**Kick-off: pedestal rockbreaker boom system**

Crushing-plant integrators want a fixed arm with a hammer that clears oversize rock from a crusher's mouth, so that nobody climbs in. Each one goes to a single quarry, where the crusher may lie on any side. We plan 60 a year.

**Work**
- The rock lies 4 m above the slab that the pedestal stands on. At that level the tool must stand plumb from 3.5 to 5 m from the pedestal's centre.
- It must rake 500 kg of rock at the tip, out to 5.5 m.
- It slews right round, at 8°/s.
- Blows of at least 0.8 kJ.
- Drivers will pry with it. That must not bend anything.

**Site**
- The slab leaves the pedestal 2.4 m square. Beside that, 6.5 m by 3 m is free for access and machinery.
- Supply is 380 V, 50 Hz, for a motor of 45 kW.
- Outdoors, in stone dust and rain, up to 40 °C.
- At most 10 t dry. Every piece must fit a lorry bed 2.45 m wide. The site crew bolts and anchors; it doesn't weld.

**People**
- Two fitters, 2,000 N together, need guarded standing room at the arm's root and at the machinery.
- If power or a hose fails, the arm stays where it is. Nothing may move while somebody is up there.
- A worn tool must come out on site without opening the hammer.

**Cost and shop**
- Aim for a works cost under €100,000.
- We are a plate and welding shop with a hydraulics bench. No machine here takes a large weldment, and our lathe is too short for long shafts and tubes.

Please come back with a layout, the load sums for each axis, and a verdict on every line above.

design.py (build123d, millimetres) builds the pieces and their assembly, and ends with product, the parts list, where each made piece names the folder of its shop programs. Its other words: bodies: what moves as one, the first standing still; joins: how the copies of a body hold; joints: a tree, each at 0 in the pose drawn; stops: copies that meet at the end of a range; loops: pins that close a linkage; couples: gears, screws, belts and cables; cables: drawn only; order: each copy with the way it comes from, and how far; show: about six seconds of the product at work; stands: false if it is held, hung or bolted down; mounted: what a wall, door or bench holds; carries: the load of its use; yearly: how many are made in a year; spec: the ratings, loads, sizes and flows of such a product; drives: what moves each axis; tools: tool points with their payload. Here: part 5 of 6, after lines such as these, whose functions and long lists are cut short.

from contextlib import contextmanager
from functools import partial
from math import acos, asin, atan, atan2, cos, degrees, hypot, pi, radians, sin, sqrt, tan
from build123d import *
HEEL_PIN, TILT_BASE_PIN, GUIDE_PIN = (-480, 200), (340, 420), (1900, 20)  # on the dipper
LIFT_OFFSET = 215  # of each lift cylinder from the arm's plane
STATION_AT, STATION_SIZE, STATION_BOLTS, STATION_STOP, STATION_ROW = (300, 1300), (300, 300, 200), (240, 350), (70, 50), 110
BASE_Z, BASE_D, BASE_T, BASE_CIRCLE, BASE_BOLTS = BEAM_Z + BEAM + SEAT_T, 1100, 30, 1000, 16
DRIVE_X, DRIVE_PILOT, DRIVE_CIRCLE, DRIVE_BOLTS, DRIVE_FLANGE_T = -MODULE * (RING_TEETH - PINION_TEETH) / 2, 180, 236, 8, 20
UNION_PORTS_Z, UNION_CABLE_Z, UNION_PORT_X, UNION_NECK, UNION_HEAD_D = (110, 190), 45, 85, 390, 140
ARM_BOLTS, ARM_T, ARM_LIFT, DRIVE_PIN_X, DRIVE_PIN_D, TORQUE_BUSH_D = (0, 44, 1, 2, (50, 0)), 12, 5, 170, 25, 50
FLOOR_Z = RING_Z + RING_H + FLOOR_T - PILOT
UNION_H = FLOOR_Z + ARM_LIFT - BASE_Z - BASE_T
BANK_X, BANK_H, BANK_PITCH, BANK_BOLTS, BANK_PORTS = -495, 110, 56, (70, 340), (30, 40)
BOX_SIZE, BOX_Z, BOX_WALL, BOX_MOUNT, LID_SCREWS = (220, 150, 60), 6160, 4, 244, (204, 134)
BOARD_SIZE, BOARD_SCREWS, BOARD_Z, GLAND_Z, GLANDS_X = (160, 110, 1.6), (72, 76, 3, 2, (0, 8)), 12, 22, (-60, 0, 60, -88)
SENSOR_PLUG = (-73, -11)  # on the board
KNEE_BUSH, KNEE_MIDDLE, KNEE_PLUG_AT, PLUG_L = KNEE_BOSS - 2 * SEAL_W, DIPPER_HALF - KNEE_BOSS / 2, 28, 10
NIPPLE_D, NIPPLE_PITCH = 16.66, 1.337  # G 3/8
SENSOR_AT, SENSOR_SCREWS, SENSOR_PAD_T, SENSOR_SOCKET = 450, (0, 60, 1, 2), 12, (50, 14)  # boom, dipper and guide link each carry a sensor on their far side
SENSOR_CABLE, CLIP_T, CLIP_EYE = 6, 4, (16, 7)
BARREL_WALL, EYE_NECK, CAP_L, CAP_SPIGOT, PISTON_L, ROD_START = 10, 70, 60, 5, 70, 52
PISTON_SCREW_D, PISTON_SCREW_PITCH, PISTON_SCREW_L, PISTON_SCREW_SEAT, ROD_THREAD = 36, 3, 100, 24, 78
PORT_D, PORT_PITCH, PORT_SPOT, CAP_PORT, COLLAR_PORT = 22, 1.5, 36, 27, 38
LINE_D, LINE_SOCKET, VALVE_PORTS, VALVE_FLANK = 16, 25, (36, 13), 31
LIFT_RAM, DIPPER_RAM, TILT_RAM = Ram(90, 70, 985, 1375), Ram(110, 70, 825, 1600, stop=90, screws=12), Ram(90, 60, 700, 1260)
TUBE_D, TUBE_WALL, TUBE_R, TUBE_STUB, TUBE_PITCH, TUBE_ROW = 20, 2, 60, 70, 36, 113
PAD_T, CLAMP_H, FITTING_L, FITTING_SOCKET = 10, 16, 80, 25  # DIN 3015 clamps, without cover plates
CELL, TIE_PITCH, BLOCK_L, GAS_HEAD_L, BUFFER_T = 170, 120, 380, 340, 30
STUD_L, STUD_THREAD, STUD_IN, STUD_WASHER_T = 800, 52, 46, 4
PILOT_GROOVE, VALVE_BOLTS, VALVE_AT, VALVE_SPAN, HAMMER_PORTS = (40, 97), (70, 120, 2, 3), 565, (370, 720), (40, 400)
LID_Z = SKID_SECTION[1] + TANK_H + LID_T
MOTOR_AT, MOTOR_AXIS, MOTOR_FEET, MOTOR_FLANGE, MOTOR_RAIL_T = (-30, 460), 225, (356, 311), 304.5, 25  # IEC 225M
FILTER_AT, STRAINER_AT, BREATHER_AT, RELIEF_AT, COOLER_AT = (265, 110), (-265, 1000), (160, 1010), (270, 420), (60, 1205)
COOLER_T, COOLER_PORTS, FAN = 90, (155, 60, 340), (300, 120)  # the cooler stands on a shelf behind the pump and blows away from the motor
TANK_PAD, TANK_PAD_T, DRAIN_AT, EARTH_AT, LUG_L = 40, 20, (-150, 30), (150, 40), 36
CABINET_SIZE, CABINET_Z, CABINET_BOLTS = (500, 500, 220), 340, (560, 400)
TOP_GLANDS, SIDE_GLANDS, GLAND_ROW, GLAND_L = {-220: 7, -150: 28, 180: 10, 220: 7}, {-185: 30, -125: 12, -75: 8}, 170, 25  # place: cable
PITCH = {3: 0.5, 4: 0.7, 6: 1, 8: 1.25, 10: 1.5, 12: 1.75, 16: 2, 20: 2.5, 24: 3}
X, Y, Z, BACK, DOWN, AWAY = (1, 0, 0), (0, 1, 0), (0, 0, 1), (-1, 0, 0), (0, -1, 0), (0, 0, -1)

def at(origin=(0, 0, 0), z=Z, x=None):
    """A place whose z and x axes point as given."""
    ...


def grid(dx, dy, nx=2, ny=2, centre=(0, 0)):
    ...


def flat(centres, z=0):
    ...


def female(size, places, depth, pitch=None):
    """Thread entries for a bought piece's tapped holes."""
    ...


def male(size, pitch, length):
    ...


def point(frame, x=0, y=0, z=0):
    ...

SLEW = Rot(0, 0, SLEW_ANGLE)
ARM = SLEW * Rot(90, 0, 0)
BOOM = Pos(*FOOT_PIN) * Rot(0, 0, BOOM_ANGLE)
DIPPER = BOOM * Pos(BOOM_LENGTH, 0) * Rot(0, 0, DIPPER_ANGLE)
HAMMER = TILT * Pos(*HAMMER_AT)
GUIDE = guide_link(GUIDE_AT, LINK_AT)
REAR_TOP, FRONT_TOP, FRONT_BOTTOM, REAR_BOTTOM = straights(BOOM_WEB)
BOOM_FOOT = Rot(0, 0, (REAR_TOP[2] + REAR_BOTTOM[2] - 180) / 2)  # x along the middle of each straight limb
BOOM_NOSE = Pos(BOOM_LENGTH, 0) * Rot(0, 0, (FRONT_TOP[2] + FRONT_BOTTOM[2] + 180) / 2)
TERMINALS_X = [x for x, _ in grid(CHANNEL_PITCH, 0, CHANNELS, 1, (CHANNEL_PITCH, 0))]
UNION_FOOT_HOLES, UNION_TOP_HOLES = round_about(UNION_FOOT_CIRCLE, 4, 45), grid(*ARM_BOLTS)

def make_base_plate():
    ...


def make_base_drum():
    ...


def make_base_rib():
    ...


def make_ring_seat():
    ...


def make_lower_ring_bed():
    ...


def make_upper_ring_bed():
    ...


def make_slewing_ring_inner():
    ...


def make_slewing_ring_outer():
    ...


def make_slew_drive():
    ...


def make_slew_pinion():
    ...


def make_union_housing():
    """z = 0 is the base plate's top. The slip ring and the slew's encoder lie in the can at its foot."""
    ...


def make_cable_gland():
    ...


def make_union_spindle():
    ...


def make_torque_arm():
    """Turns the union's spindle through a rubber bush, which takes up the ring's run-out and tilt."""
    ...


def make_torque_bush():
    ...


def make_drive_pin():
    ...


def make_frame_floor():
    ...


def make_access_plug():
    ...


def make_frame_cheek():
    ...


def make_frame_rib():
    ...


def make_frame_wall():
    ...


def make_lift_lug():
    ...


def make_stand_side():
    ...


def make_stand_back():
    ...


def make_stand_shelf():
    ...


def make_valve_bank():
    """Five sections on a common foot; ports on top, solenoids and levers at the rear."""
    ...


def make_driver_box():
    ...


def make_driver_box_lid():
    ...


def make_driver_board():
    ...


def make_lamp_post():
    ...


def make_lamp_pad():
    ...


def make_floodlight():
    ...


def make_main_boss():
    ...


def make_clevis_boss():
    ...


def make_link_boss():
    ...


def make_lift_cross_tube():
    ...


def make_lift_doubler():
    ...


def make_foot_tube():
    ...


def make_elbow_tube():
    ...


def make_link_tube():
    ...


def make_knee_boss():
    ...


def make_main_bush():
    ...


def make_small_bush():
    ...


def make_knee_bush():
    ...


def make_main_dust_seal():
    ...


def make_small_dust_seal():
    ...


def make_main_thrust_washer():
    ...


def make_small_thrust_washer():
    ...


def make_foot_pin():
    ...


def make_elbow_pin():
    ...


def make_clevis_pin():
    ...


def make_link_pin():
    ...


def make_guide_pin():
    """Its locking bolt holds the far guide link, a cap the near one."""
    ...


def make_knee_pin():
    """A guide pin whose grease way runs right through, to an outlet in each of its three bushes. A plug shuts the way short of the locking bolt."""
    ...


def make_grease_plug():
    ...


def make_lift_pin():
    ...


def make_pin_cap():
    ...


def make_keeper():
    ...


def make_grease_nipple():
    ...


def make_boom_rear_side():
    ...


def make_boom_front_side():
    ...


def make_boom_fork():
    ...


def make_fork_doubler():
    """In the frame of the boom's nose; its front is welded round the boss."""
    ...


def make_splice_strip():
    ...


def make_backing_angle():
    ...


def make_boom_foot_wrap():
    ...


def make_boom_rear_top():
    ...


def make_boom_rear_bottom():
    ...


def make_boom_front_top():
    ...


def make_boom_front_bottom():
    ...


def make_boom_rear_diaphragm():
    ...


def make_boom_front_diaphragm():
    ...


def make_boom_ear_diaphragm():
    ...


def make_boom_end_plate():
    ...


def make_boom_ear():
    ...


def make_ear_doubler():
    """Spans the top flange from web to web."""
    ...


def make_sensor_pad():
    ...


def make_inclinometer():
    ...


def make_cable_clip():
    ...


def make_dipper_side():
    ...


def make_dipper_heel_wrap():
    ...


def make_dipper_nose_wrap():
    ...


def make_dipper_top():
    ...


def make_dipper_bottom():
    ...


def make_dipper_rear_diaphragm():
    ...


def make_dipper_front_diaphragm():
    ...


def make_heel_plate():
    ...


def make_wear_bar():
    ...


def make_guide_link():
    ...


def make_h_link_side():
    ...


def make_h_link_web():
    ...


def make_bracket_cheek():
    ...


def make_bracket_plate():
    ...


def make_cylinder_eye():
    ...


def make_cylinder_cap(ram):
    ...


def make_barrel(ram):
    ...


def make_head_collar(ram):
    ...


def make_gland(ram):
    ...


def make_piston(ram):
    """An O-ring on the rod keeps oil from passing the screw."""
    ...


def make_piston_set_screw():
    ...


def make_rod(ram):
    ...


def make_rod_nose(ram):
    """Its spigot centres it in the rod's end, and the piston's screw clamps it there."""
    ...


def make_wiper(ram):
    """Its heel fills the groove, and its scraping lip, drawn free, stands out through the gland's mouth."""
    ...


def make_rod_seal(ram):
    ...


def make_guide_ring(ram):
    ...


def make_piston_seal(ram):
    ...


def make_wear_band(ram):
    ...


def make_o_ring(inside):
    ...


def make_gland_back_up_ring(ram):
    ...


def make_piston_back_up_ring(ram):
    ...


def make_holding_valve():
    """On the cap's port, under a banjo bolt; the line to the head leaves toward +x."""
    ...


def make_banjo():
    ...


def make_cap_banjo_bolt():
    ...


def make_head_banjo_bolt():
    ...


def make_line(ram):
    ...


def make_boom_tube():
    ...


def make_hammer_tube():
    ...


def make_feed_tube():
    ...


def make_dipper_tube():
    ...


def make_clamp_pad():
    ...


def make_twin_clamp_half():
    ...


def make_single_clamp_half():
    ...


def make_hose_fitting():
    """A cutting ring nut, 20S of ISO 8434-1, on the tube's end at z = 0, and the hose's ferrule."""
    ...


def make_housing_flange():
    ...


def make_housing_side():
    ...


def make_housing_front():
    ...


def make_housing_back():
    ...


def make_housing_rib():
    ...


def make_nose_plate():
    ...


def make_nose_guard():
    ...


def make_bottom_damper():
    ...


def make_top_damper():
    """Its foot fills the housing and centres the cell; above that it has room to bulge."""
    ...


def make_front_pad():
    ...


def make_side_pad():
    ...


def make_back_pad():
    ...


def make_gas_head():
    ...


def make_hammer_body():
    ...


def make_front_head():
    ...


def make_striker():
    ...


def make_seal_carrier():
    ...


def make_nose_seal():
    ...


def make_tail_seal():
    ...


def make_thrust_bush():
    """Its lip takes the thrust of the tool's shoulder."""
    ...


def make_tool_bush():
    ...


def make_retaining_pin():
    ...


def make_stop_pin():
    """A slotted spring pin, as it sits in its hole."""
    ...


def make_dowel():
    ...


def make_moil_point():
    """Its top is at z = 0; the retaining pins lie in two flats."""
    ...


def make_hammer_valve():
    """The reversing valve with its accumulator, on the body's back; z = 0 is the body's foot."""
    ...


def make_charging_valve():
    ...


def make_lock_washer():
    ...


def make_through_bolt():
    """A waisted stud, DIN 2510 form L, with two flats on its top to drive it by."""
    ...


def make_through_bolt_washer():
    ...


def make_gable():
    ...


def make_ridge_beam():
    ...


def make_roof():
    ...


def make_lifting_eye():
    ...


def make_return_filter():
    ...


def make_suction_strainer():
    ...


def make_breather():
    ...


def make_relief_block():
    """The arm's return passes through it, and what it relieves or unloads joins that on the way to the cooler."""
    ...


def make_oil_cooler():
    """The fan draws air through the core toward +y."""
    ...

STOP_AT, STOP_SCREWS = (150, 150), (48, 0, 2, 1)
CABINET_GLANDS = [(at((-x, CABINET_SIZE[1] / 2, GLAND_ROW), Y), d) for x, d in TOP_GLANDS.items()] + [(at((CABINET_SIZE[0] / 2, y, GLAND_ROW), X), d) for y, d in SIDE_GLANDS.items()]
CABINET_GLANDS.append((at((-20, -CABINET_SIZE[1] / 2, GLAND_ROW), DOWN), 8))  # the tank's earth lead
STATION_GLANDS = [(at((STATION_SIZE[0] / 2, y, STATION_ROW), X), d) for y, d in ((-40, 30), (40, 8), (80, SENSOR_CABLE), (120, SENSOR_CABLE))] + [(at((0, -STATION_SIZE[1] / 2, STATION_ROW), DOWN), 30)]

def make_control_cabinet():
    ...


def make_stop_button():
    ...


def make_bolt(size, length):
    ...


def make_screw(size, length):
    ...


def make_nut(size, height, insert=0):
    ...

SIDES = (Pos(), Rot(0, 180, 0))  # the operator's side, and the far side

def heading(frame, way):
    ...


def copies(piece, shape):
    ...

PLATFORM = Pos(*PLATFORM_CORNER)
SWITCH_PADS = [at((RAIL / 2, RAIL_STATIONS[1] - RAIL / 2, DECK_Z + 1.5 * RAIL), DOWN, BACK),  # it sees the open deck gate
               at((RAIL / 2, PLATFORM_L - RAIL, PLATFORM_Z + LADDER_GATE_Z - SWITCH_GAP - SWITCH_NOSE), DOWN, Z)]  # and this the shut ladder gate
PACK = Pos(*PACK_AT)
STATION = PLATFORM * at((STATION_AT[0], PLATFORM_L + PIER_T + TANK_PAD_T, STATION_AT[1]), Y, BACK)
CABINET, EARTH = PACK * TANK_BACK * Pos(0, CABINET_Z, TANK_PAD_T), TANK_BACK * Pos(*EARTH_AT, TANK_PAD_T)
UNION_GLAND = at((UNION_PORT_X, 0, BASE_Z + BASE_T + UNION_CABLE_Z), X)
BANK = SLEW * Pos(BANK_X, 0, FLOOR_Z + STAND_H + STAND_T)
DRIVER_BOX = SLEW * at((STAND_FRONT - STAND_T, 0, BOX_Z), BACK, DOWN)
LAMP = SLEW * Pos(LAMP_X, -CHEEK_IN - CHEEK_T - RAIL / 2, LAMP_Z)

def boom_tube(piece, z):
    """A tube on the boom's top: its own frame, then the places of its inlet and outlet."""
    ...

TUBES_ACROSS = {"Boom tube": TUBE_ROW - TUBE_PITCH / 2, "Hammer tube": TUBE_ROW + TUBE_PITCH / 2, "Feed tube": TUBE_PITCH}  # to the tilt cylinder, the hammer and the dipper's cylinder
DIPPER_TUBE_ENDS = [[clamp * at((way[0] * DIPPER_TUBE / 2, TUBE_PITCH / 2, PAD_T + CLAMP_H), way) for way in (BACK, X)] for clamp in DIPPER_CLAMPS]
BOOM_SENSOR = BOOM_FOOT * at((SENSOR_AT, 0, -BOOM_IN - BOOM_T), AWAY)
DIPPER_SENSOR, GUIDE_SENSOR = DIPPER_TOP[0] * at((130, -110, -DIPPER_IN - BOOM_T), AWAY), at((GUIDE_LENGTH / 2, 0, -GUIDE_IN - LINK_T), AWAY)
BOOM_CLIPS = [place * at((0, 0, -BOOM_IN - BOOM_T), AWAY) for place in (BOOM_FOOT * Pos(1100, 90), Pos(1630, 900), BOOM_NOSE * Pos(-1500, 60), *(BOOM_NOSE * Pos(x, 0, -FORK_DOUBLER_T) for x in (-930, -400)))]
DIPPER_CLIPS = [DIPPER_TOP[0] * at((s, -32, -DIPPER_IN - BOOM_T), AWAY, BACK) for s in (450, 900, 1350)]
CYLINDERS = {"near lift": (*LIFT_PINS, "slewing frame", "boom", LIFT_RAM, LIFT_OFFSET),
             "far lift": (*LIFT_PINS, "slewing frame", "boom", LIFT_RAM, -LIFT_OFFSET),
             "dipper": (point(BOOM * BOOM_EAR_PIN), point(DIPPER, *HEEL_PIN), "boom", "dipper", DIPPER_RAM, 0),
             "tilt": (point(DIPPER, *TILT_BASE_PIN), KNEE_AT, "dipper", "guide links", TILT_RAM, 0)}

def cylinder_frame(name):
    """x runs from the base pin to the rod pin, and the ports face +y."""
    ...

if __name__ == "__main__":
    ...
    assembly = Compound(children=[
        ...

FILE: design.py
        *copies("Flange nut", make_nut(16, 14.8)),  # Flange nut
        *copies("Motor bolt", make_bolt(16, 45)),  # Motor bolt
        *copies("Return filter", make_return_filter()),  # Return filter
        *copies("Suction strainer", make_suction_strainer()),  # Suction strainer
        *copies("Breather", make_breather()),  # Breather
        *copies("Relief block", make_relief_block()),  # Relief block
        *copies("Oil cooler", make_oil_cooler()),  # Oil cooler
        *copies("Control cabinet", make_control_cabinet()),  # Control cabinet

        *copies("Mounting bolt", make_bolt(10, 25)),  # Mounting bolt
        *copies("Stop button", make_stop_button()),  # Stop button
        *copies("Lid screw", make_screw(4, 14)),  # Lid screw
        *copies("Gable", make_gable()),  # Gable
        *copies("Ridge beam", make_ridge_beam()),  # Ridge beam
        *copies("Roof", make_roof()),  # Roof
        *copies("Lifting eye", make_lifting_eye()),  # Lifting eye
        *copies("Base plate", make_base_plate()),  # Base plate
        *copies("Base drum", make_base_drum()),  # Base drum
        *copies("Ring seat", make_ring_seat()),  # Ring seat
        *copies("Base rib", make_base_rib()),  # Base rib
        *copies("Lower ring bed", make_lower_ring_bed()),  # Lower ring bed
        *copies("Upper ring bed", make_upper_ring_bed()),  # Upper ring bed
        *copies("Base bolt", make_bolt(24, 65)),  # Base bolt
        *copies("Union housing", make_union_housing()),  # Union housing
        *copies("Union spindle", make_union_spindle()),  # Union spindle
        *copies("Cable gland", make_cable_gland()),  # Cable gland
        *copies("Union bolt", make_bolt(10, 45)),  # Union bolt
        *copies("Slewing ring inner", make_slewing_ring_inner()),  # Slewing ring inner
        *copies("Slewing ring outer", make_slewing_ring_outer()),  # Slewing ring outer
        *copies("Ring bolt", make_bolt(20, 110)),  # Ring bolt
        *copies("Outer ring bolt", make_bolt(20, 120)),  # Outer ring bolt
        *copies("Frame floor", make_frame_floor()),  # Frame floor
        *copies("Frame cheek", make_frame_cheek()),  # Frame cheek
        *copies("Frame wall", make_frame_wall()),  # Frame wall
        *copies("Grey main boss", make_main_boss()),  # Grey main boss
        *copies("Frame rib", make_frame_rib()),  # Frame rib
        *copies("Grey clevis boss", make_clevis_boss()),  # Grey clevis boss
        *copies("Lift lug", make_lift_lug()),  # Lift lug
        *copies("Stand side", make_stand_side()),  # Stand side
        *copies("Stand back", make_stand_back()),  # Stand back
        *copies("Stand shelf", make_stand_shelf()),  # Stand shelf
        *copies("Lamp post", make_lamp_post()),  # Lamp post
        *copies("Lamp pad", make_lamp_pad()),  # Lamp pad
        *copies("Drive pin", make_drive_pin()),  # Drive pin
        *copies("Torque arm", make_torque_arm()),  # Torque arm
        *copies("Torque bush", make_torque_bush()),  # Torque bush
        *copies("Access plug", make_access_plug()),  # Access plug
        *copies("Slew drive", make_slew_drive()),  # Slew drive
        *copies("Slew pinion", make_slew_pinion()),  # Slew pinion
        *copies("Valve bank", make_valve_bank()),  # Valve bank
        *copies("Driver box", make_driver_box()),  # Driver box
        *copies("Box screw", make_screw(6, 14)),  # Box screw
        *copies("Driver board", make_driver_board()),  # Driver board
        *copies("Board screw", make_screw(3, 8)),  # Board screw
        *copies("Driver box lid", make_driver_box_lid()),  # Driver box lid
        *copies("Floodlight", make_floodlight()),  # Floodlight
        *copies("Lamp bolt", make_bolt(8, 12)),  # Lamp bolt
        *copies("Boom rear bottom", make_boom_rear_bottom()),  # Boom rear bottom
        *copies("Boom front bottom", make_boom_front_bottom()),  # Boom front bottom
        *copies("Boom rear side", make_boom_rear_side()),  # Boom rear side
        *copies("Splice strip", make_splice_strip()),  # Splice strip
        *copies("Boom front side", make_boom_front_side()),  # Boom front side
        *copies("Boom fork", make_boom_fork()),  # Boom fork
        *copies("Fork doubler", make_fork_doubler()),  # Fork doubler
        *copies("Backing angle", make_backing_angle()),  # Backing angle
        *copies("Boom rear diaphragm", make_boom_rear_diaphragm()),  # Boom rear diaphragm
        *copies("Boom front diaphragm", make_boom_front_diaphragm()),  # Boom front diaphragm
        *copies("Boom ear diaphragm", make_boom_ear_diaphragm()),  # Boom ear diaphragm
        *copies("Boom end plate", make_boom_end_plate()),  # Boom end plate
        *copies("Boom rear top", make_boom_rear_top()),  # Boom rear top
        *copies("Boom front top", make_boom_front_top()),  # Boom front top
        *copies("Boom foot wrap", make_boom_foot_wrap()),  # Boom foot wrap
        *copies("Foot tube", make_foot_tube()),  # Foot tube
        *copies("Lift cross tube", make_lift_cross_tube()),  # Lift cross tube
        *copies("Lift doubler", make_lift_doubler()),  # Lift doubler
        *copies("Main boss", make_main_boss()),  # Main boss
        *copies("Boom ear", make_boom_ear()),  # Boom ear
        *copies("Ear doubler", make_ear_doubler()),  # Ear doubler
        *copies("Sensor pad", make_sensor_pad()),  # Sensor pad
        *copies("Inclinometer", make_inclinometer()),  # Inclinometer
        *copies("Cable clip", make_cable_clip()),  # Cable clip
        *copies("Clip bolt", make_bolt(8, 12)),  # Clip bolt
        *copies("Clevis boss", make_clevis_boss()),  # Clevis boss
        *copies("Clamp pad", make_clamp_pad()),  # Clamp pad
        *copies("Main bush", make_main_bush()),  # Main bush
        *copies("Main dust seal", make_main_dust_seal()),  # Main dust seal
        *copies("Twin clamp half", make_twin_clamp_half()),  # Twin clamp half
        *copies("Boom tube", make_boom_tube()),  # Boom tube
        *copies("Hammer tube", make_hammer_tube()),  # Hammer tube
        *copies("Hose fitting", make_hose_fitting()),  # Hose fitting
        *copies("Clamp bolt", make_bolt(8, 40)),  # Clamp bolt
        *copies("Feed tube", make_feed_tube()),  # Feed tube
        *copies("Main thrust washer", make_main_thrust_washer()),  # Main thrust washer
        *copies("Foot pin", make_foot_pin()),  # Foot pin
        *copies("Keeper", make_keeper()),  # Keeper
        *copies("Keeper bolt", make_bolt(12, 25)),  # Keeper bolt
        *copies("Grease nipple", make_grease_nipple()),  # Grease nipple
        *copies("Cylinder cap", make_cylinder_cap(LIFT_RAM)),  # Cylinder cap
        *copies("Lift barrel", make_barrel(LIFT_RAM)),  # Lift barrel
        *copies("Head collar", make_head_collar(LIFT_RAM)),  # Head collar
        *copies("Cylinder eye", make_cylinder_eye()),  # Cylinder eye
        *copies("Small bush", make_small_bush()),  # Small bush
        *copies("Small dust seal", make_small_dust_seal()),  # Small dust seal
        *copies("Lift rod", make_rod(LIFT_RAM)),  # Lift rod
        *copies("Rod nose", make_rod_nose(LIFT_RAM)),  # Rod nose
        *copies("Gland", make_gland(LIFT_RAM)),  # Gland
        *copies("Guide ring", make_guide_ring(LIFT_RAM)),  # Guide ring
        *copies("Rod seal", make_rod_seal(LIFT_RAM)),  # Rod seal
        *copies("Wiper", make_wiper(LIFT_RAM)),  # Wiper
        *copies("Gland O-ring", make_o_ring(88)),  # Gland O-ring
        *copies("Gland back-up ring", make_gland_back_up_ring(LIFT_RAM)),  # Gland back-up ring
        *copies("Piston", make_piston(LIFT_RAM)),  # Piston
        *copies("Piston O-ring", make_o_ring(69)),  # Piston O-ring
        *copies("Piston back-up ring", make_piston_back_up_ring(LIFT_RAM)),  # Piston back-up ring
        *copies("Piston screw", make_screw(PISTON_SCREW_D, PISTON_SCREW_L)),  # Piston screw
        *copies("Piston set screw", make_piston_set_screw()),  # Piston set screw
        *copies("Wear band", make_wear_band(LIFT_RAM)),  # Wear band
        *copies("Piston seal", make_piston_seal(LIFT_RAM)),  # Piston seal
        *copies("Gland screw", make_screw(10, 50)),  # Gland screw
        *copies("Lift line", make_line(LIFT_RAM)),  # Lift line
        *copies("Holding valve", make_holding_valve()),  # Holding valve
        *copies("Banjo", make_banjo()),  # Banjo
        *copies("Cap banjo bolt", make_cap_banjo_bolt()),  # Cap banjo bolt
        *copies("Head banjo bolt", make_head_banjo_bolt()),  # Head banjo bolt
        *copies("Small thrust washer", make_small_thrust_washer()),  # Small thrust washer
        *copies("Clevis pin", make_clevis_pin()),  # Clevis pin
        *copies("Locking bolt", make_bolt(10, 110)),  # Locking bolt
        *copies("Locking nut", make_nut(10, 8.4, insert=3)),  # Locking nut
        *copies("Lift pin", make_lift_pin()),  # Lift pin
        *copies("Lift locking bolt", make_bolt(10, 140)),  # Lift locking bolt
        *copies("Pin cap", make_pin_cap()),  # Pin cap
        *copies("Cap screw", make_screw(8, 25)),  # Cap screw
        *copies("Dipper bottom", make_dipper_bottom()),  # Dipper bottom
        *copies("Dipper side", make_dipper_side()),  # Dipper side
        *copies("Dipper rear diaphragm", make_dipper_rear_diaphragm()),  # Dipper rear diaphragm
        *copies("Dipper front diaphragm", make_dipper_front_diaphragm()),  # Dipper front diaphragm
        *copies("Dipper top", make_dipper_top()),  # Dipper top
        *copies("Dipper heel wrap", make_dipper_heel_wrap()),  # Dipper heel wrap
        *copies("Dipper nose wrap", make_dipper_nose_wrap()),  # Dipper nose wrap
        *copies("Wear bar", make_wear_bar()),  # Wear bar
        *copies("Elbow tube", make_elbow_tube()),  # Elbow tube
        *copies("Link tube", make_link_tube()),  # Link tube
        *copies("Heel plate", make_heel_plate()),  # Heel plate
        *copies("Single clamp half", make_single_clamp_half()),  # Single clamp half
        *copies("Dipper tube", make_dipper_tube()),  # Dipper tube
        *copies("Elbow pin", make_elbow_pin()),  # Elbow pin
        *copies("Dipper cylinder cap", make_cylinder_cap(DIPPER_RAM)),  # Dipper cylinder cap
        *copies("Dipper barrel", make_barrel(DIPPER_RAM)),  # Dipper barrel
        *copies("Dipper head collar", make_head_collar(DIPPER_RAM)),  # Dipper head collar
        *copies("Dipper rod", make_rod(DIPPER_RAM)),  # Dipper rod
        *copies("Dipper gland", make_gland(DIPPER_RAM)),  # Dipper gland
        *copies("Dipper gland O-ring", make_o_ring(108)),  # Dipper gland O-ring
        *copies("Dipper gland back-up ring", make_gland_back_up_ring(DIPPER_RAM)),  # Dipper gland back-up ring
        *copies("Dipper piston", make_piston(DIPPER_RAM)),  # Dipper piston
        *copies("Dipper wear band", make_wear_band(DIPPER_RAM)),  # Dipper wear band
        *copies("Dipper piston seal", make_piston_seal(DIPPER_RAM)),  # Dipper piston seal
        *copies("Dipper line", make_line(DIPPER_RAM)),  # Dipper line
        *copies("Low-set holding valve", make_holding_valve()),  # Low-set holding valve
        *copies("Bracket plate", make_bracket_plate()),  # Bracket plate
        *copies("Bracket cheek", make_bracket_cheek()),  # Bracket cheek
        *copies("Link boss", make_link_boss()),  # Link boss
        *copies("Link pin", make_link_pin()),  # Link pin
        *copies("H-link web", make_h_link_web()),  # H-link web
        *copies("H-link side", make_h_link_side()),  # H-link side
        *copies("Knee boss", make_knee_boss()),  # Knee boss
        *copies("Knee bush", make_knee_bush()),  # Knee bush
        *copies("Tilt barrel", make_barrel(TILT_RAM)),  # Tilt barrel
        *copies("Tilt rod", make_rod(TILT_RAM)),  # Tilt rod
        *copies("Tilt rod nose", make_rod_nose(TILT_RAM)),  # Tilt rod nose
        *copies("Tilt gland", make_gland(TILT_RAM)),  # Tilt gland
        *copies("Tilt guide ring", make_guide_ring(TILT_RAM)),  # Tilt guide ring
        *copies("Tilt rod seal", make_rod_seal(TILT_RAM)),  # Tilt rod seal
        *copies("Tilt wiper", make_wiper(TILT_RAM)),  # Tilt wiper
        *copies("Tilt piston", make_piston(TILT_RAM)),  # Tilt piston
        *copies("Tilt piston O-ring", make_o_ring(59)),  # Tilt piston O-ring
        *copies("Tilt piston back-up ring", make_piston_back_up_ring(TILT_RAM)),  # Tilt piston back-up ring
        *copies("Tilt line", make_line(TILT_RAM)),  # Tilt line
        *copies("Guide link", make_guide_link()),  # Guide link
        *copies("Black sensor pad", make_sensor_pad()),  # Black sensor pad
        *copies("Guide pin", make_guide_pin()),  # Guide pin
        *copies("Knee pin", make_knee_pin()),  # Knee pin
        *copies("Grease plug", make_grease_plug()),  # Grease plug
        *copies("Housing front", make_housing_front()),  # Housing front
        *copies("Housing side", make_housing_side()),  # Housing side
        *copies("Housing back", make_housing_back()),  # Housing back
        *copies("Housing flange", make_housing_flange()),  # Housing flange
        *copies("Nose plate", make_nose_plate()),  # Nose plate
        *copies("Housing rib", make_housing_rib()),  # Housing rib
        *copies("Nose guard", make_nose_guard()),  # Nose guard
        *copies("Bottom damper", make_bottom_damper()),  # Bottom damper
        *copies("Back pad", make_back_pad()),  # Back pad
        *copies("Front pad", make_front_pad()),  # Front pad
        *copies("Side pad", make_side_pad()),  # Side pad
        *copies("Front head", make_front_head()),  # Front head
        *copies("Thrust bush", make_thrust_bush()),  # Thrust bush
        *copies("Tool bush", make_tool_bush()),  # Tool bush
        *copies("Moil point", make_moil_point()),  # Moil point
        *copies("Retaining pin", make_retaining_pin()),  # Retaining pin
        *copies("Stop pin", make_stop_pin()),  # Stop pin
        *copies("Dowel", make_dowel()),  # Dowel
        *copies("Hammer body", make_hammer_body()),  # Hammer body
        *copies("Nose seal", make_nose_seal()),  # Nose seal
        *copies("Striker", make_striker()),  # Striker
        *copies("Seal carrier", make_seal_carrier()),  # Seal carrier
        *copies("Tail seal", make_tail_seal()),  # Tail seal
        *copies("Carrier oil ring", make_o_ring(75)),  # Carrier oil ring
        *copies("Carrier gas ring", make_o_ring(95)),  # Carrier gas ring
        *copies("Gas head", make_gas_head()),  # Gas head
        *copies("Through bolt", make_through_bolt()),  # Through bolt
        *copies("Through bolt washer", make_through_bolt_washer()),  # Through bolt washer
        *copies("Through bolt nut", make_nut(24, 24)),  # Through bolt nut
        *copies("Charging valve", make_charging_valve()),  # Charging valve
        *copies("Hammer valve", make_hammer_valve()),  # Hammer valve
        *copies("Valve screw", make_screw(12, 60)),  # Valve screw
        *copies("Top damper", make_top_damper()),  # Top damper
        *copies("Lock washer", make_lock_washer()),  # Lock washer
        *copies("Hammer bolt", make_bolt(20, 50)),  # Hammer bolt
    ])


# ---------------------------------------------------------------- The product
S235, S355, C45, CRMO, CASE, BRONZE, WEAR = "mild steel S235", "structural steel S355", "steel C45", "alloy steel 42CrMo4", "case-hardening steel 16MnCr5", "phosphor bronze", "wear steel 450 HB"
RED, BLACK, GREY, TOWER, OXIDE, SAND = "#c4262e paint", "black paint", "#8c8d80 paint", "#66655c paint", "#7a4a2c paint", "#a8937b paint"
MADE = [  # material, finish, pieces
    (S235, TOWER, "Tower foot, Tower leg, Tower rib, Tower cap"),
    (S235, OXIDE, "Tower brace"),
    (S235, "#4d3c33 paint", "Deck beam, Deck nogging, Deck strap, Deck front edge, Deck side edge, Deck plate, Deck seat, Rail post, Side rail, Front rail, Rail rod, Pier side sill, Pier end sill"),
    (S235, "#4d3c33 paint", "Gate foot, Gate pivot, Gate lug, Gate stile, Gate rail, Gate rod, Drop bolt, Drop bolt collar"),
    (S235, "#8a7864 paint", "Platform sole, Platform post, Platform stringer, Platform joist, Platform runner, Platform strut, Platform plate, Platform rail, Platform end rail, Platform knee rail, End knee rail"),
    (S235, "#8a7864 paint", "Stair sole, Stair stringer, Stair tread, Stair rail, Landing leg, Landing beam, Landing plate, Ladder stile, Ladder rung"),
    (S235, "#8a7864 paint", "Pier post, Post seat, Post flange, Fixing pad, Stair lug, Cage hoop, Cage bar, Short cage bar, Grey sensor pad"),
    (S235, SAND, "Pier side, Pier door side, Pier door, Pier end, Pier top, Station rail"),
    (S235, RED, "Tank skid, Tank shell, Tank front, Tank back, Tank baffle, Tank lid, Tank pad, Drain pad, Hatch ring, Hatch cover, Motor rail, Pack post, Gable, Ridge beam, Roof, Lifting eye"),
    (S235, RED, "Backing angle, Splice strip, Clamp pad, Sensor pad, Pack lug, Blind flange ring"),
    (S235, "dark grey paint", "Blind flange"),
    (S355, GREY, "Base plate, Base drum, Base rib, Ring seat, Frame floor, Frame cheek, Frame rib, Frame wall, Lift lug, Stand side, Stand back, Stand shelf, Lamp post, Lamp pad, Drive pin, Torque arm, Grey main boss, Grey clevis boss"),
    (S355, RED, "Boom rear side, Boom front side, Boom fork, Boom foot wrap, Boom rear top, Boom rear bottom, Boom front top, Boom front bottom, Boom rear diaphragm, Boom front diaphragm, Boom end plate, Boom ear"),
    (S355, RED, "Boom ear diaphragm, Ear doubler, Lift doubler, Fork doubler"),
    (S355, RED, "Dipper side, Dipper heel wrap, Dipper nose wrap, Dipper top, Dipper bottom, Dipper rear diaphragm, Dipper front diaphragm, Heel plate, Wear bar"),
    (S355, RED, "Main boss, Clevis boss, Lift cross tube, Foot tube, Elbow tube, Link tube, Housing flange, Housing side, Housing front, Housing back, Housing rib"),
    (WEAR, RED, "Nose plate, Nose guard"),
    (S355, BLACK, "Link boss, Knee boss, Guide link, H-link side, H-link web, Bracket cheek, Bracket plate, Pin cap, Keeper"),
    (S355, BLACK, "Cylinder eye, Cylinder cap, Dipper cylinder cap, Lift barrel, Dipper barrel, Tilt barrel, Head collar, Dipper head collar"),
    (S235, BLACK, "Lift line, Dipper line, Tilt line, Boom tube, Hammer tube, Feed tube, Dipper tube, Black sensor pad"),
    (C45, "blackened steel", "Gland, Dipper gland, Tilt gland, Piston, Dipper piston, Tilt piston, Rod nose, Tilt rod nose, Seal carrier"),
    (C45, "chrome", "Lift rod, Dipper rod, Tilt rod"),
    (CRMO, "steel", "Foot pin, Elbow pin, Clevis pin, Link pin, Guide pin, Knee pin, Lift pin, Gas head, Hammer body, Front head, Retaining pin"),
    (CASE, "steel", "Striker, Thrust bush, Tool bush"),
    (BRONZE, "bronze", "Main bush, Small bush, Knee bush, Main thrust washer, Small thrust washer"),
    ("rubber NR", "black rubber", "Front pad, Side pad, Back pad"),
    ("rubber NBR", "black rubber", "Hatch gasket, Blind flange gasket"),
    ("FR4", "green", "Driver board"),
]
# Bolts are of class 10.9 and socket screws 12.9. Those without a lock nut or lock washer are set with threadlocker, which is not listed
STANDARD_PARTS = {
    "Base bolt": "ISO4017 M24x65", "Ring bolt": "ISO4017 M20x110", "Outer ring bolt": "ISO4017 M20x120", "Hammer bolt": "ISO4017 M20x50", "Motor bolt": "ISO4017 M16x45",
    "Flange bolt": "ISO4017 M16x65", "Flange nut": "ISO4032 M16", "Union bolt": "ISO4017 M10x45", "Keeper bolt": "ISO4017 M12x25", "Locking bolt": "ISO4017 M10x110",
    "Lift locking bolt": "ISO4017 M10x140", "Mounting bolt": "ISO4017 M10x25", "Pack bolt": "ISO4017 M10x20", "Clamp bolt": "ISO4017 M8x40", "Lamp bolt": "ISO4017 M8x12",
    "Post bolt": "ISO4017 M12x30", "Pad bolt": "ISO4017 M12x25", "Clip bolt": "ISO4017 M8x12",
    "Piston set screw": "ISO4026 M8x12", "Valve screw": "ISO4762 M12x60", "Gland screw": "ISO4762 M10x50", "Cap screw": "ISO4762 M8x25",
    "Box screw": "ISO4762 M6x14", "Lid screw": "ISO4762 M4x14", "Board screw": "ISO4762 M3x8", "Locking nut": "ISO7040 M10",
    "Through bolt washer": "ISO7089 M24", "Gland O-ring": "ORING 88x3", "Dipper gland O-ring": "ORING 108x3",
    "Piston O-ring": "ORING 69x3", "Tilt piston O-ring": "ORING 59x3", "Carrier oil ring": "ORING 75x3", "Carrier gas ring": "ORING 95x3",
}
RING, DRIVE = "four-point slewing ring bearing 922 x 100, 64 inner teeth of module 10", "hydraulic slew drive: 160 cm3 orbital motor with crossover reliefs set to 150 bar, disc brake, planetary gearbox 1:16, 14-tooth pinion"
UNION = "rotary union, two ways of DN19, 250 bar, with a four-way slip ring 24 V 20 A and an absolute encoder, RS-485"
HOLDING = "double counterbalance valve with vented springs, banjo mount M22 x 1.5 with captive face seals, "
GROUT = "steel-filled epoxy resin for bedding slewing rings, 130 MPa, poured, "
SAFETY_GATE = "self-closing safety gate 650 x 500 for a ladder, ISO 14122-4, with spring hinge"
BOX, DAMPERS = "die-cast enclosure 220 x 150 x 64, IP66, with lid gasket, fixing lugs and four M20 glands", "breaker damper, cast polyurethane"


def bought(name, finish, grams, material="steel", **more):
    return {"bought": name, "finish": finish, "grams": grams, "material": material, **more}


def seal(name, grams, material="TPU"):
    return bought(name, "black rubber", grams, material)


def split_ring(name, grams):
    """It is sprung open or shut by hand, and clips into its groove."""
    return bought(f"split {name}, fabric-reinforced phenolic", "brown plastic", grams, "phenolic laminate")


STUD_THREADS = [{**male(24, PITCH[24], STUD_THREAD)[0], "from": [0, 0, z], "to": [0, 0, z - STUD_THREAD]} for z in (0, STUD_THREAD - STUD_L)]
UNITS = {
    "Slewing ring inner": bought(RING, "blackened steel", 58000),
    "Slewing ring outer": bought(RING, "blackened steel", 98000),
    "Lower ring bed": bought(GROUT + "0.38 L", "dark grey plastic", 840, "epoxy resin"),
    "Upper ring bed": bought(GROUT + "0.34 L", "dark grey plastic", 750, "epoxy resin"),
    "Slew drive": bought(DRIVE, "dark grey paint", 68000),
    "Slew pinion": bought(DRIVE, "steel", 19000),
    "Union housing": bought(UNION, GREY, 44000, threads=female(25, [at((UNION_PORT_X, 0, UNION_CABLE_Z), X)], 12, 1.5)),
    "Cable gland": bought("cable gland M25 x 1.5, IP68", "nickel", 55, "brass", threads=male(25, 1.5, 8)),
    "Union spindle": bought(UNION, "steel", 18000, threads=female(10, flat(UNION_TOP_HOLES, UNION_H), 20)),
    "Torque bush": seal("flanged rubber bush 25 x 50 x 12", 30, "rubber NBR"),
    "Inclinometer": bought("inclination sensor 360 degrees, gyro-steadied, RS-485, 24 V 30 mA, IP69K, with two M12 plugs", "black plastic", 200, "aluminium"),
    "Cable clip": bought("P-clip for a 6 mm cable, 20 wide, M8", "black plastic", 4, "PA6"),
    "Gate switch": bought("inductive safety switch, range 12 mm, two outputs, 24 V 30 mA, IP69K, with M12 plug", "yellow plastic", 150, "PBT-GF30"),
    "Ladder gate": bought(SAFETY_GATE, "zinc steel", 4200),
    "Ladder gate hinge": bought(SAFETY_GATE, "zinc steel", 3900),
    "Valve bank": bought("proportional valve bank, open centre with bypass compensator, five sections whose spools vent their ports in neutral, port reliefs (dipper and tilt push 170 bar, hammer 160 bar), 100 L/min, 250 bar, nine 24 V 1.2 A solenoids", GREY, 34000),
    "Driver box": bought(BOX, "grey paint", 900, "aluminium", threads=female(3, flat(grid(*BOARD_SCREWS), BOARD_Z), 8) + female(4, flat(grid(*LID_SCREWS), BOX_SIZE[2]), 14)),
    "Driver box lid": bought(BOX, "grey paint", 350, "aluminium"),
    "Floodlight": bought("LED floodlight 24 V 48 W, IP67", "white paint", 1900, "aluminium"),
    "Grease nipple": bought("grease nipple G3/8, cone head, straight", "zinc steel", 25, threads=male(NIPPLE_D, NIPPLE_PITCH, 8)),
    "Access plug": seal("rubber blanking plug for a 60 mm hole", 18, "rubber EPDM"),
    "Rail plug": seal("ribbed end plug for 35 x 3 tube", 5, "TPE"),
    "Lock washer": bought("wedge-lock washer pair M20, 21.4 x 30.7 x 3.4", "zinc steel", 10),
    "Main dust seal": seal("pin dust seal 70 x 85 x 4.5", 12),
    "Small dust seal": seal("pin dust seal 55 x 65 x 4.5", 7),
    "Grease plug": bought("taper screw plug DIN906 R3/8, steel, hexagon socket 8", "blackened steel", 13, threads=male(NIPPLE_D, NIPPLE_PITCH, PLUG_L)),
    "Piston screw": bought("socket cap screw ISO 21269 M36 x 3 x 100, class 12.9", "blackened steel", 1270, threads=male(PISTON_SCREW_D, PISTON_SCREW_PITCH, PISTON_SCREW_L)),
    "Gland back-up ring": seal("back-up ring 88.2 x 93 x 1.3, hard polyurethane, 400 bar", 1),
    "Dipper gland back-up ring": seal("back-up ring 108.2 x 113 x 1.3, hard polyurethane, 400 bar", 1.3),
    "Piston back-up ring": seal("back-up ring 70 x 74.8 x 1.3, hard polyurethane, 400 bar", 0.9),
    "Tilt piston back-up ring": seal("back-up ring 60 x 64.8 x 1.3, hard polyurethane, 400 bar", 0.7),
    "Wiper": seal("rod wiper 70 x 78 x 7.8, polyurethane, ISO 6195 A", 6),
    "Rod seal": seal("hydraulic rod seal 70 x 80 x 7, polyurethane u-cup, 400 bar", 9),
    "Guide ring": split_ring("guide ring 70 x 75 x 25", 18),
    "Tilt wiper": seal("rod wiper 60 x 68 x 7.8, polyurethane, ISO 6195 A", 5),
    "Tilt rod seal": seal("hydraulic rod seal 60 x 70 x 7, polyurethane u-cup, 400 bar", 7),
    "Tilt guide ring": split_ring("guide ring 60 x 65 x 25", 15),
    "Piston seal": seal("hydraulic piston seal 90 x 78 x 7.4, polyurethane, 400 bar", 14),
    "Wear band": split_ring("wear band 90 x 85 x 25", 21),
    "Dipper piston seal": seal("hydraulic piston seal 110 x 98 x 7.4, polyurethane, 400 bar", 18),
    "Dipper wear band": split_ring("wear band 110 x 105 x 25", 26),
    "Nose seal": seal("breaker piston u-cup 70 x 80 x 7, polyurethane, for 10 m/s at return pressure", 9),
    "Tail seal": seal("breaker piston u-cup 64 x 74 x 7, polyurethane, for 10 m/s at return or gas pressure", 8),
    "Holding valve": bought(HOLDING + "both sides relieve at 280 bar", BLACK, 1100),
    "Low-set holding valve": bought(HOLDING + "cap side relieves at 175 bar, head side at 280 bar", BLACK, 1100),
    "Banjo": bought("banjo fitting M22 for 16 mm tube, with cutting ring and captive face seals", BLACK, 200),
    "Cap banjo bolt": bought("banjo bolt M22 x 1.5 x 62", "zinc steel", 150, threads=male(PORT_D, PORT_PITCH, 62)),
    "Head banjo bolt": bought("banjo bolt M22 x 1.5 x 48", "zinc steel", 125, threads=male(PORT_D, PORT_PITCH, 48)),
    "Twin clamp half": bought("twin clamp DIN 3015-3 for 20 mm tubes at 36 centres, half", "black plastic", 20, "PP"),
    "Single clamp half": bought("clamp for a 20 mm tube, half", "black plastic", 13, "PP"),
    "Hose fitting": bought("hose fitting 20S with nut and cutting ring for 20 mm tube, crimped ferrule", "zinc steel", 290),
    "Top damper": seal("top " + DAMPERS, 5000),
    "Bottom damper": seal("bottom " + DAMPERS, 1300),
    "Moil point": bought("breaker moil point 75 x 765, hardened 42CrMo4", "blackened steel", 23000),
    "Hammer valve": bought("breaker reversing valve with membrane accumulator and face seals, 90 L/min, 160 bar", RED, 21000),
    "Charging valve": bought("nitrogen charging valve M20 x 1.5", "zinc steel", 110, threads=male(20, 1.5, 14)),
    "Stop pin": bought("slotted spring pin ISO 8752 12 x 160, heavy duty", "oiled spring steel", 88, "spring steel"),
    "Dowel": bought("hardened dowel pin 12 m6 x 40, steel, ISO 8734", "ground steel", 35, "hardened steel, 60 HRC"),
    "Through bolt": bought("waisted stud DIN 2510 L M24 x 800, 42CrMo4 of class 10.9, rolled threads", "blackened steel", 1800, threads=STUD_THREADS),
    "Through bolt nut": bought("tall nut DIN 2510 NF M24, 42CrMo4 of class 10", "blackened steel", 125, threads=female(24, [Pos(0, 0, 24)], 24)),
    "Motor": bought("IEC induction motor 225M B35, 45 kW, 1475 rpm, 380 V", "#1c2735 paint", 320000, "cast iron"),
    "Pump": bought("gear pump 63 cm3, 250 bar, with bell housing and coupling", "dark grey paint", 42000, "aluminium"),
    "Return filter": bought("tank-top return filter, 160 L/min, 10 micron", BLACK, 3200, "aluminium"),
    "Suction strainer": bought("tank-top suction strainer, 160 L/min, with level and temperature switch", BLACK, 2800, "aluminium"),
    "Breather": bought("filler breather with strainer", BLACK, 500),
    "Relief block": bought("relief and unloading valve 250 bar, 24 V, in a block with return gallery, pressure filter and gauge", "dark grey paint", 10500),
    "Oil cooler": bought("air oil cooler 12 kW, 120 L/min, with cold-start bypass, fan 380 V 180 W", "dark grey paint", 16000, "aluminium"),
    "Level gauge": bought("oil level gauge 254 with thermometer and face seals", "dark grey paint", 350, "aluminium"),
    "Gauge bolt": bought("hollow bolt M10 x 35 for an oil level gauge", "zinc steel", 28, threads=male(10, 1.5, 35)),
    "Drain plug": bought("taper screw plug DIN906 M20x1.5, steel, hexagon socket 10", "blackened steel", 19, threads=male(20, 1.5, 10)),
    "Earth lug": bought("crimp ring terminal M10, 16 mm2", "tin", 12, "copper"),
    "Control cabinet": bought("control cabinet IP65: isolator, 125 A fuses, 45 kW starter with overload relay, fan breaker, 24 V 20 A supply with breakers, safety relay, radio receiver", "light grey paint", 42000,
                              threads=female(4, flat(grid(*STOP_SCREWS, STOP_AT), CABINET_SIZE[2]), 12)),
    "Floor station": bought("enclosed switch disconnector 380 V 125 A, lockable, IP65, with terminals for a stop button", "light grey paint", 11000,
                            threads=female(4, flat(grid(*STOP_SCREWS, STATION_STOP), STATION_SIZE[2]), 12)),
    "Radio remote": bought("radio remote control with two joysticks, stop button and its own battery", "yellow plastic", 1800, "PC"),
    "Stop button": bought("emergency stop button, 40 mm head, 2 NC", "red plastic", 150, "PC"),
}

# Supply rails and their loads:
#   380 V 50 Hz, 100 A, from the site (4 x 35 mm2, with earth) -> isolator in the floor station -> isolator, fuses and starter in the cabinet -> 45 kW motor (84 A) and the cooler's fan (0.5 A)
#   Earth: a core of the motor's and the fan's cables, and 16 mm2 to a stud of its own on the tank, which is bolted to the platform on bare pads; tower and arm carry only 24 V
#   24 V, 20 A, from the cabinet's supply -> unloading valve (1.2 A), level and temperature switch (input), by the floor station the two gate switches (30 mA each, safety inputs), and by the control cable (2 x 2.5 mm2 and an RS-485 pair)
#       and the union's slip ring to the driver board -> nine solenoids (1.2 A each, five at a time), the floodlight (2 A) and three inclinometers in a chain (30 mA each)
#   The slew's encoder in the union and the inclinometers on boom, dipper and guide link report on the RS-485 pair. From these four angles the controller knows where each link and the
#       tool's tip are. It slows, then bars, any move that would bring dipper or hammer within 300 of the barred room, or the boom and its cylinders within 100. That room is the tower,
#       and platform, power pack, ladder and stair from the floor to 2,500 above the walkway; to slew across the platform, the arm is first raised over it.
#       The controller also keeps the hammer 300 from slewing frame and boom, and each cylinder 15 short of its ends
#   The boom stops 10 degrees above level, short of the handrails, unless it points through the deck's gate and that gate's switch sees it open; there the slew stops short of the posts
#   A sensor that falls silent stops the arm. Opening the ladder's gate drops the safety relay, which is reset only at the floor station: nothing moves while somebody is up there
#   Each stop button (cabinet, floor station, radio remote) drops the safety relay: the motor's contactor opens and the 24 V to the valves is cut; spools centre, holding valves and the slew brake shut
#   Oil, 90 L/min at up to 250 bar (44 kW at the pump's shaft): tank -> pump -> relief block -> union -> valve bank -> slew motor, cylinders and hammer -> union -> relief block's return gallery -> cooler -> filter -> tank.
#       Relieved and unloaded oil joins that gallery, so cooler and filter always have the whole flow. The bank's open centre passes what no section takes, at 12 bar over the highest load
SUCTION_HOSE, SUPPLY_HOSE, HAMMER_HOSE, RAM_HOSE, CONTROL_CABLE = 50, 32, 28, 20, 12
CROSS_HOSE, CROSS_BOW = 16, 55  # between the lift cylinders; they are bowed, since a hose shortens under pressure
IN_GLAND = [(0, 0, GLAND_L - 5), (0, 0, GLAND_L + 2)]
cables = []


def lead(diameter, start, *onward):
    """A hose or cable. Each end is (body, port), with z out of the port; between them lie spans (body, frame, points...)."""
    (first, outlet), *spans, (last, inlet) = start, *onward
    way = [(first, outlet.position), *((body, point(frame, *p)) for body, frame, *points in spans for p in points), (last, inlet.position)]
    chords = [b - a for (_, a), (_, b) in zip(way, way[1:])]
    headings = [heading(outlet, Z), *(list((a / a.length**2 + b / b.length**2).normalized()) for a, b in zip(chords, chords[1:])), heading(inlet, AWAY)]
    cables.append({"d": diameter, "finish": "black rubber", "through": [[body, [round(v, 2) for v in spot], [round(v, 4) for v in to]] for (body, spot), to in zip(way, headings)]})


def ram_port(name, k):
    return f"{name} barrel", cylinder_frame(name) * at((EYE_NECK + CAP_PORT + VALVE_PORTS[0], CYLINDERS[name][4].banjo_top + 16, k * VALVE_PORTS[1]), Y)


def side_port(name, k, x=VALVE_PORTS[0]):
    return f"{name} barrel", cylinder_frame(name) * at((EYE_NECK + CAP_PORT + x, CYLINDERS[name][4].line_r, k * VALVE_FLANK), (0, 0, k))


def sensor_plug(pad, way):
    return pad * at((way[0] * SENSOR_SOCKET[0], 0, SENSOR_PAD_T + SENSOR_SOCKET[1]), way)


def through_clips(body, frame, pads, way):
    """Straight through each clip's eye, along its x or against it."""
    return [(body, frame * pad, *((way * x, CLIP_EYE[0], PAD_T + CLIP_EYE[1]) for x in (-15, 15))) for pad in pads]


def into_box(gland):
    """Through a gland of the driver box, to the terminals on the board's edge."""
    x = GLANDS_X[gland]
    return [("slewing frame", DRIVER_BOX, (x, -125, GLAND_Z), (x, -100, GLAND_Z)), ("slewing frame", DRIVER_BOX * at((x, 4 - BOARD_SIZE[1] / 2, GLAND_Z), DOWN))]

def route_power_pack():
    port = lambda x, y, z, way=Z: ("tower", PACK * at((x, y, z), way))
    via = lambda *points: ("tower", PACK, *points)
    deck = lambda *points: ("tower", SLEW, *points)
    union = lambda x, z: ("tower", SLEW * at((x, 0, BASE_Z + BASE_T + z), X))
    pump = (MOTOR_AT[1] + MOTOR_FLANGE + 250, LID_Z + MOTOR_RAIL_T + MOTOR_AXIS)
    lid = LID_Z
    to_switch, to_motor, to_fan, to_relief, to_mains, to_boom, to_stop, to_earth = ((cable, ("tower", CABINET * place), ("tower", CABINET * place, *IN_GLAND)) for place, cable in CABINET_GLANDS)
    lead(SUCTION_HOSE, port(*STRAINER_AT, lid + 70), via((-250, 1002, lid + 160), (-185, 1009, lid + 233)), port(MOTOR_AT[0] - 85, *pump, BACK))
    lead(SUPPLY_HOSE, port(MOTOR_AT[0] + 85, *pump, X), via((150, 1010, 945), (200, 985, 1060), (210, 850, 1180), (255, 580, 1150)), port(*RELIEF_AT, lid + 280))
    lead(SUPPLY_HOSE, port(250, RELIEF_AT[1] - 48, lid + 80, DOWN), via((185, 200, 765), (170, 20, 745), (225, -75, 560), (205, -70, 200), (20, -65, 65), (-180, -90, 175), (-300, -185, 255)),
         deck((1100, 380, 5535), (760, 90, 5570), (450, 0, 5630)), union(UNION_PORT_X, UNION_PORTS_Z[0]))
    lead(SUPPLY_HOSE, union(UNION_PORT_X, UNION_PORTS_Z[1]), deck((450, 0, 5705), (760, 80, 5625), (1100, 375, 5575)),
         via((-295, -185, 295), (-170, -120, 220), (40, -105, 75), (250, -100, 210), (270, -85, 570), (222, 5, 765), (228, 170, 795)), port(290, RELIEF_AT[1] - 48, lid + 80, DOWN))
    cooler_in, cooler_out = (port(COOLER_AT[0] + COOLER_PORTS[0], COOLER_AT[1] - COOLER_T / 2, lid + z, DOWN) for z in COOLER_PORTS[1:])
    lead(SUPPLY_HOSE, port(260, RELIEF_AT[1] + 48, lid + 80, Y), via((250, 850, 725)), cooler_in)
    lead(SUPPLY_HOSE, cooler_out, via((255, 1000, 997), (310, 750, 975), (340, 420, 940), (295, 215, 935)), port(*FILTER_AT, lid + 125))
    lead(*to_motor, via((-175, 1270, 890), (-250, 1040, 1030), (-290, 780, 945)), port(-285, MOTOR_AT[1] + 125, pump[1] + 10, Y))
    lead(*to_fan, via((225, 1295, 735), (275, 1305, 805)), port(COOLER_AT[0] + FAN[0] / 2, COOLER_AT[1] + (COOLER_T + FAN[1]) / 2, lid + 200, X))
    lead(*to_relief, via((275, 1285, 730), (350, 1190, 705), (360, 1000, 700), (350, 640, 700)), port(295, RELIEF_AT[1] + 48, lid + 40, Y))
    lead(*to_switch, via((-232, 1210, 735)), port(STRAINER_AT[0], STRAINER_AT[1] + 27, lid + 50, Y))
    lead(*to_earth, ("tower", PACK * EARTH, (-163, -25, 135), (-120, -22, 40)), ("tower", PACK * EARTH * at((-LUG_L, 0, 4.5), BACK)))
    for case, (x, y), depth in ((CABINET, STOP_AT, CABINET_SIZE[2]), (STATION, STATION_STOP, STATION_SIZE[2])):
        lead(4, ("tower", case * at((x, y - 18, depth + 22), DOWN)), ("tower", case * Pos(x, y - 42, depth)))
    feed, stop, *gates, site = ((("tower", STATION * place, *IN_GLAND[::-1]), ("tower", STATION * place)) for place, _ in STATION_GLANDS)
    along_platform = [(-520, 1440, 75), (-640, 1640, 32), (-750, 1900, 20), (-900, 2600, 17), (-930, 3300, 17), (-930, 4000, 17), (-965, 4380, 25), (-1075, 4510, 28), (-1140, 4590, -130)]
    down_the_post = [(-1145, 4630, -z) for z in range(450, 3300, 700)]
    lead(*to_mains, via(*along_platform, *down_the_post, (-1145, 4660, -3700), (-1105, 4775, -3960)), *feed)
    lead(*to_stop, via((-440, 1320, 220), *((x - 30, y - 15, z) for x, y, z in along_platform), *((x - 30, y - 30, z) for x, y, z in down_the_post), (-1185, 4700, -3620), (-1090, 4820, -3870)), *stop)
    deck_switch, ladder_switch = (("tower", PLATFORM * sensor_plug(pad, BACK)) for pad in SWITCH_PADS)
    by_the_posts = [(-975, 850, 190), (-1010, 930, 40), *((-1020, y, 4) for y in (1050, 1070, *range(1600, 4300, 600), 4280, 4300)), (-1045, 4390, 10), (-1110, 4450, 10), (-1175, 4520, -130)]
    lead(SENSOR_CABLE, deck_switch, via(*by_the_posts, *((x - 45, y - 45, z) for x, y, z in down_the_post), (-1200, 4710, -3580), (-1085, 4830, -3830)), *gates[0])
    lead(SENSOR_CABLE, ladder_switch, via((-1100, 4630, 180), (-1170, 4640, -100), *((x - 30, y + 10, z) for x, y, z in down_the_post), (-1160, 4740, -3560), (-1075, 4830, -3790)), *gates[1])
    lead(STATION_GLANDS[-1][1], site[1], (*site[0][:2], *IN_GLAND), ("tower", STATION, (0, -700, 80), (40, -1130, 70)), ("tower", STATION * at((400, 16 - STATION_AT[1], 70), BACK)))
    lead(*to_boom, via((-420, 1130, 150), (-440, 800, 30), (-440, 550, 12), (-440, 300, 40), (-440, -60, 190), (-470, -330, 185)), deck((750, 170, 5500), (450, 25, 5560)),
         ("tower", SLEW * UNION_GLAND, (0, 0, 45)), ("tower", SLEW * UNION_GLAND * Pos(0, 0, -40)))
    lead(CONTROL_CABLE, ("slewing frame", SLEW * Pos(0, 0, BASE_Z + BASE_T + UNION_NECK)), ("slewing frame", SLEW, (0, 0, FLOOR_Z + ARM_LIFT)),
         ("slewing frame", ARM, (-15, 6040, -8), (-90, 6100, -50), (-210, 6085, -112), (-310, 6020, -112), (-375, 5982, -92)), *into_box(0))


def route_slewing_frame():
    frame = "slewing frame"
    via = lambda *points: (frame, ARM, *points)
    bank = lambda section, k: (frame, BANK * Pos(k * BANK_PORTS[0], section * BANK_PITCH, BANK_H + BANK_PORTS[1]))
    for k in (-1, 1):
        lead(SUPPLY_HOSE, (frame, SLEW * Pos(0, 32 * k, FLOOR_Z + ARM_LIFT + 30)), via((-25, 6230, -55 * k), (-130, 6420, -100 * k), (-270, 6545, -112 * k)), (frame, BANK * at((95, 2 * k * BANK_PITCH, 55), X)))
        lead(RAM_HOSE, bank(-2, k), via((-395 + 15 * k, 6810 - 30 * k, 90), (-255 - 15 * k, 6700 - 20 * k, 40)), (frame, SLEW * Pos(DRIVE_X - 25 * k, -20, FLOOR_Z + 520)))
        lead(RAM_HOSE, bank(2, k), via((-470 + 30 * k, 6770 - 10 * k, -200), (-380 + 25 * k, 6640, -300), (-150, 6280 + 20 * k, -350), (300, 6060 + 15 * k, -375)),
             ("far lift barrel", cylinder_frame("far lift"), (20 + 15 * k, 200, 170), (120, 270 + 15 * k, 85 + 15 * k)), ram_port("far lift", k))
        along = VALVE_PORTS[0] * (k > 0)
        bow = ("far lift barrel", cylinder_frame("far lift"), (EYE_NECK + CAP_PORT + along + CROSS_BOW, LIFT_RAM.line_r, -LIFT_OFFSET))
        lead(CROSS_HOSE, side_port("far lift", -1, along), bow, side_port("near lift", 1, along))
    stripped = at((GLANDS_X[1], BOX_WALL - BOX_SIZE[1] / 2, GLAND_Z), Y)  # from here each solenoid's pair runs to its own terminal
    lead(CONTROL_CABLE, (frame, BANK * at((-152, 0, 20), AWAY)), via((-625, 6350, 0), (-560, 6080, 0), (-485, 5988, 0)), into_box(1)[0], (frame, DRIVER_BOX * stripped * SIDES[1]))
    for x in TERMINALS_X[:-1]:
        span = max(abs(x), 26) * (1 if x > 0 else -1)  # of its arch
        lead(2.5, (frame, DRIVER_BOX * stripped), (frame, DRIVER_BOX, (x - 2.5 - 0.85 * span, -55, 33), (x - 2.5 - 0.42 * span, -47 - abs(x) / 12, 47)), (frame, DRIVER_BOX * Pos(x - 2.5, 7 - BOARD_SIZE[1] / 2, GLAND_Z + 3)))
    lead(8, (frame, LAMP * at((-80, -34, 48), AWAY)), via((-150, 6720, 213), (-200, 6450, 200), (-440, 6140, 200), (-525, 6030, 160), (-475, 5995, 90)), *into_box(2))
    lead(SENSOR_CABLE, ("boom", ARM * BOOM * sensor_plug(BOOM_SENSOR, BACK)), ("boom", ARM * BOOM * BOOM_FOOT, (290, 0, -165)), via((130, 6700, -235), (0, 6590, -215), (-150, 6400, -195), (-440, 6150, -195), (-530, 6030, -165), (-480, 5995, -110)),
         (frame, DRIVER_BOX, *((GLANDS_X[3], y, GLAND_Z) for y in (-125, -100, -70)), (GLANDS_X[3] - 11, -36, GLAND_Z)), (frame, DRIVER_BOX * at((SENSOR_PLUG[0] - 5, SENSOR_PLUG[1], GLAND_Z - 3), BACK)))
    for section, piece, bulge in ((-1, "Hammer tube", 55), (0, "Feed tube", 30), (1, "Boom tube", 10)):
        for k in (1, -1):
            z = k * TUBES_ACROSS[piece]
            arch = [(x - 15 * k + (x + 350) * bulge / 300, y + (y - 7200) * bulge / 300 * (y > 7200), z + (-section * BANK_PITCH - z) * share) for x, y, share in BOOM_ARCH]
            lead(HAMMER_HOSE if section < 0 else RAM_HOSE, bank(section, -k), via(*arch[:3]), ("boom", ARM, *arch[3:]), ("boom", ARM * BOOM * boom_tube(piece, z)[1] * FERRULE))


def route_arm():
    outlet = lambda piece, k: ("boom", ARM * BOOM * boom_tube(piece, k * TUBES_ACROSS[piece])[2] * FERRULE)
    for k, ends in zip((1, -1), DIPPER_TUBE_ENDS):
        lead(RAM_HOSE, outlet("Feed tube", k), ("boom", ARM * BOOM * REAR_TOP[0], (1640, 50, k * TUBE_PITCH)),
             ("dipper barrel", cylinder_frame("dipper"), (-400, 20, k * TUBE_PITCH), (-210, 95, 55 * k), (-30, 115, 105 * k), (80, 100, 118 * k)), side_port("dipper", k))
        boom = lambda *points: ("boom", ARM * BOOM * FRONT_TOP[0], *((x, y, z * k) for x, y, z in points))
        dipper = lambda *points: ("dipper", ARM * DIPPER, *((x, y, z * k) for x, y, z in points))
        inlet, onward = (("dipper", ARM * DIPPER * end * FERRULE) for end in ends[::k])
        lead(HAMMER_HOSE, outlet("Hammer tube", k), boom((1680, 135, 138), (1880, 115, 150), (2100, 85, 170)), dipper((0, 105, 170), (230, 0, 130), (490, -150, 115), (700, -80, 105), (735, 90, 105)), inlet)
        lead(RAM_HOSE, outlet("Boom tube", k), boom((1870, 80, 108), (2090, 125, 140)), dipper((10, 140, 165), (245, 40, 135), (490, -110, 135), (675, -40, 140), (690, 220, 150)),
             ("tilt barrel", cylinder_frame("tilt"), (260, 10, 165 * k), (160, 70, 120 * k)), side_port("tilt", k))
        lead(HAMMER_HOSE, onward, dipper((1660, -60, 120), (1760, -450 - 20 * k, 100), (1970, -630 - 25 * k, 70)), ("hammer", ARM * DIPPER, (2200, -555 - 15 * k, 45 * k)),
             ("hammer", ARM * HAMMER * at((-CELL / 2 - 68, -HAMMER_PORTS[1], k * HAMMER_PORTS[0]), BACK)))


def route_sensors():
    """The chain crosses each joint in a bow over the end of its pin."""
    boom, dipper, guide = ARM * BOOM, ARM * DIPPER, ARM * GUIDE
    lead(SENSOR_CABLE, ("boom", boom * sensor_plug(BOOM_SENSOR, X)), *through_clips("boom", boom, BOOM_CLIPS, 1), ("boom", boom * BOOM_NOSE, (-200, 0, -185)),
         ("dipper", dipper, (0, 0, -220), (170, 140, -200)), ("dipper", dipper * sensor_plug(DIPPER_SENSOR, BACK)))
    lead(SENSOR_CABLE, ("dipper", dipper * sensor_plug(DIPPER_SENSOR, X)), *through_clips("dipper", dipper, DIPPER_CLIPS, -1),
         ("dipper", dipper, (1780, 65, -175), (*GUIDE_PIN, -215)), ("guide links", guide * sensor_plug(GUIDE_SENSOR, BACK)))


FERRULE = Pos(0, 0, FITTING_L - FITTING_SOCKET)
BOOM_ARCH = [(-565, 6940, 1), (-650, 7170, 0.8), (-590, 7380, 0.55), (-410, 7480, 0.3), (-170, 7430, 0.1)]  # x, y, and the share of the way across that is left
route_power_pack()
route_slewing_frame()
route_arm()
route_sensors()

ACROSS, ALONG_TOOL = heading(ARM, Z), heading(ARM * HAMMER, Y)
world = lambda spot, across=0: list(point(ARM, spot.X, spot.Y, across))
hinge = lambda name, on, moves, spot, across=0: {"name": name, "type": "hinge", "on": on, "moves": moves, "at": world(spot, across), "axis": ACROSS}
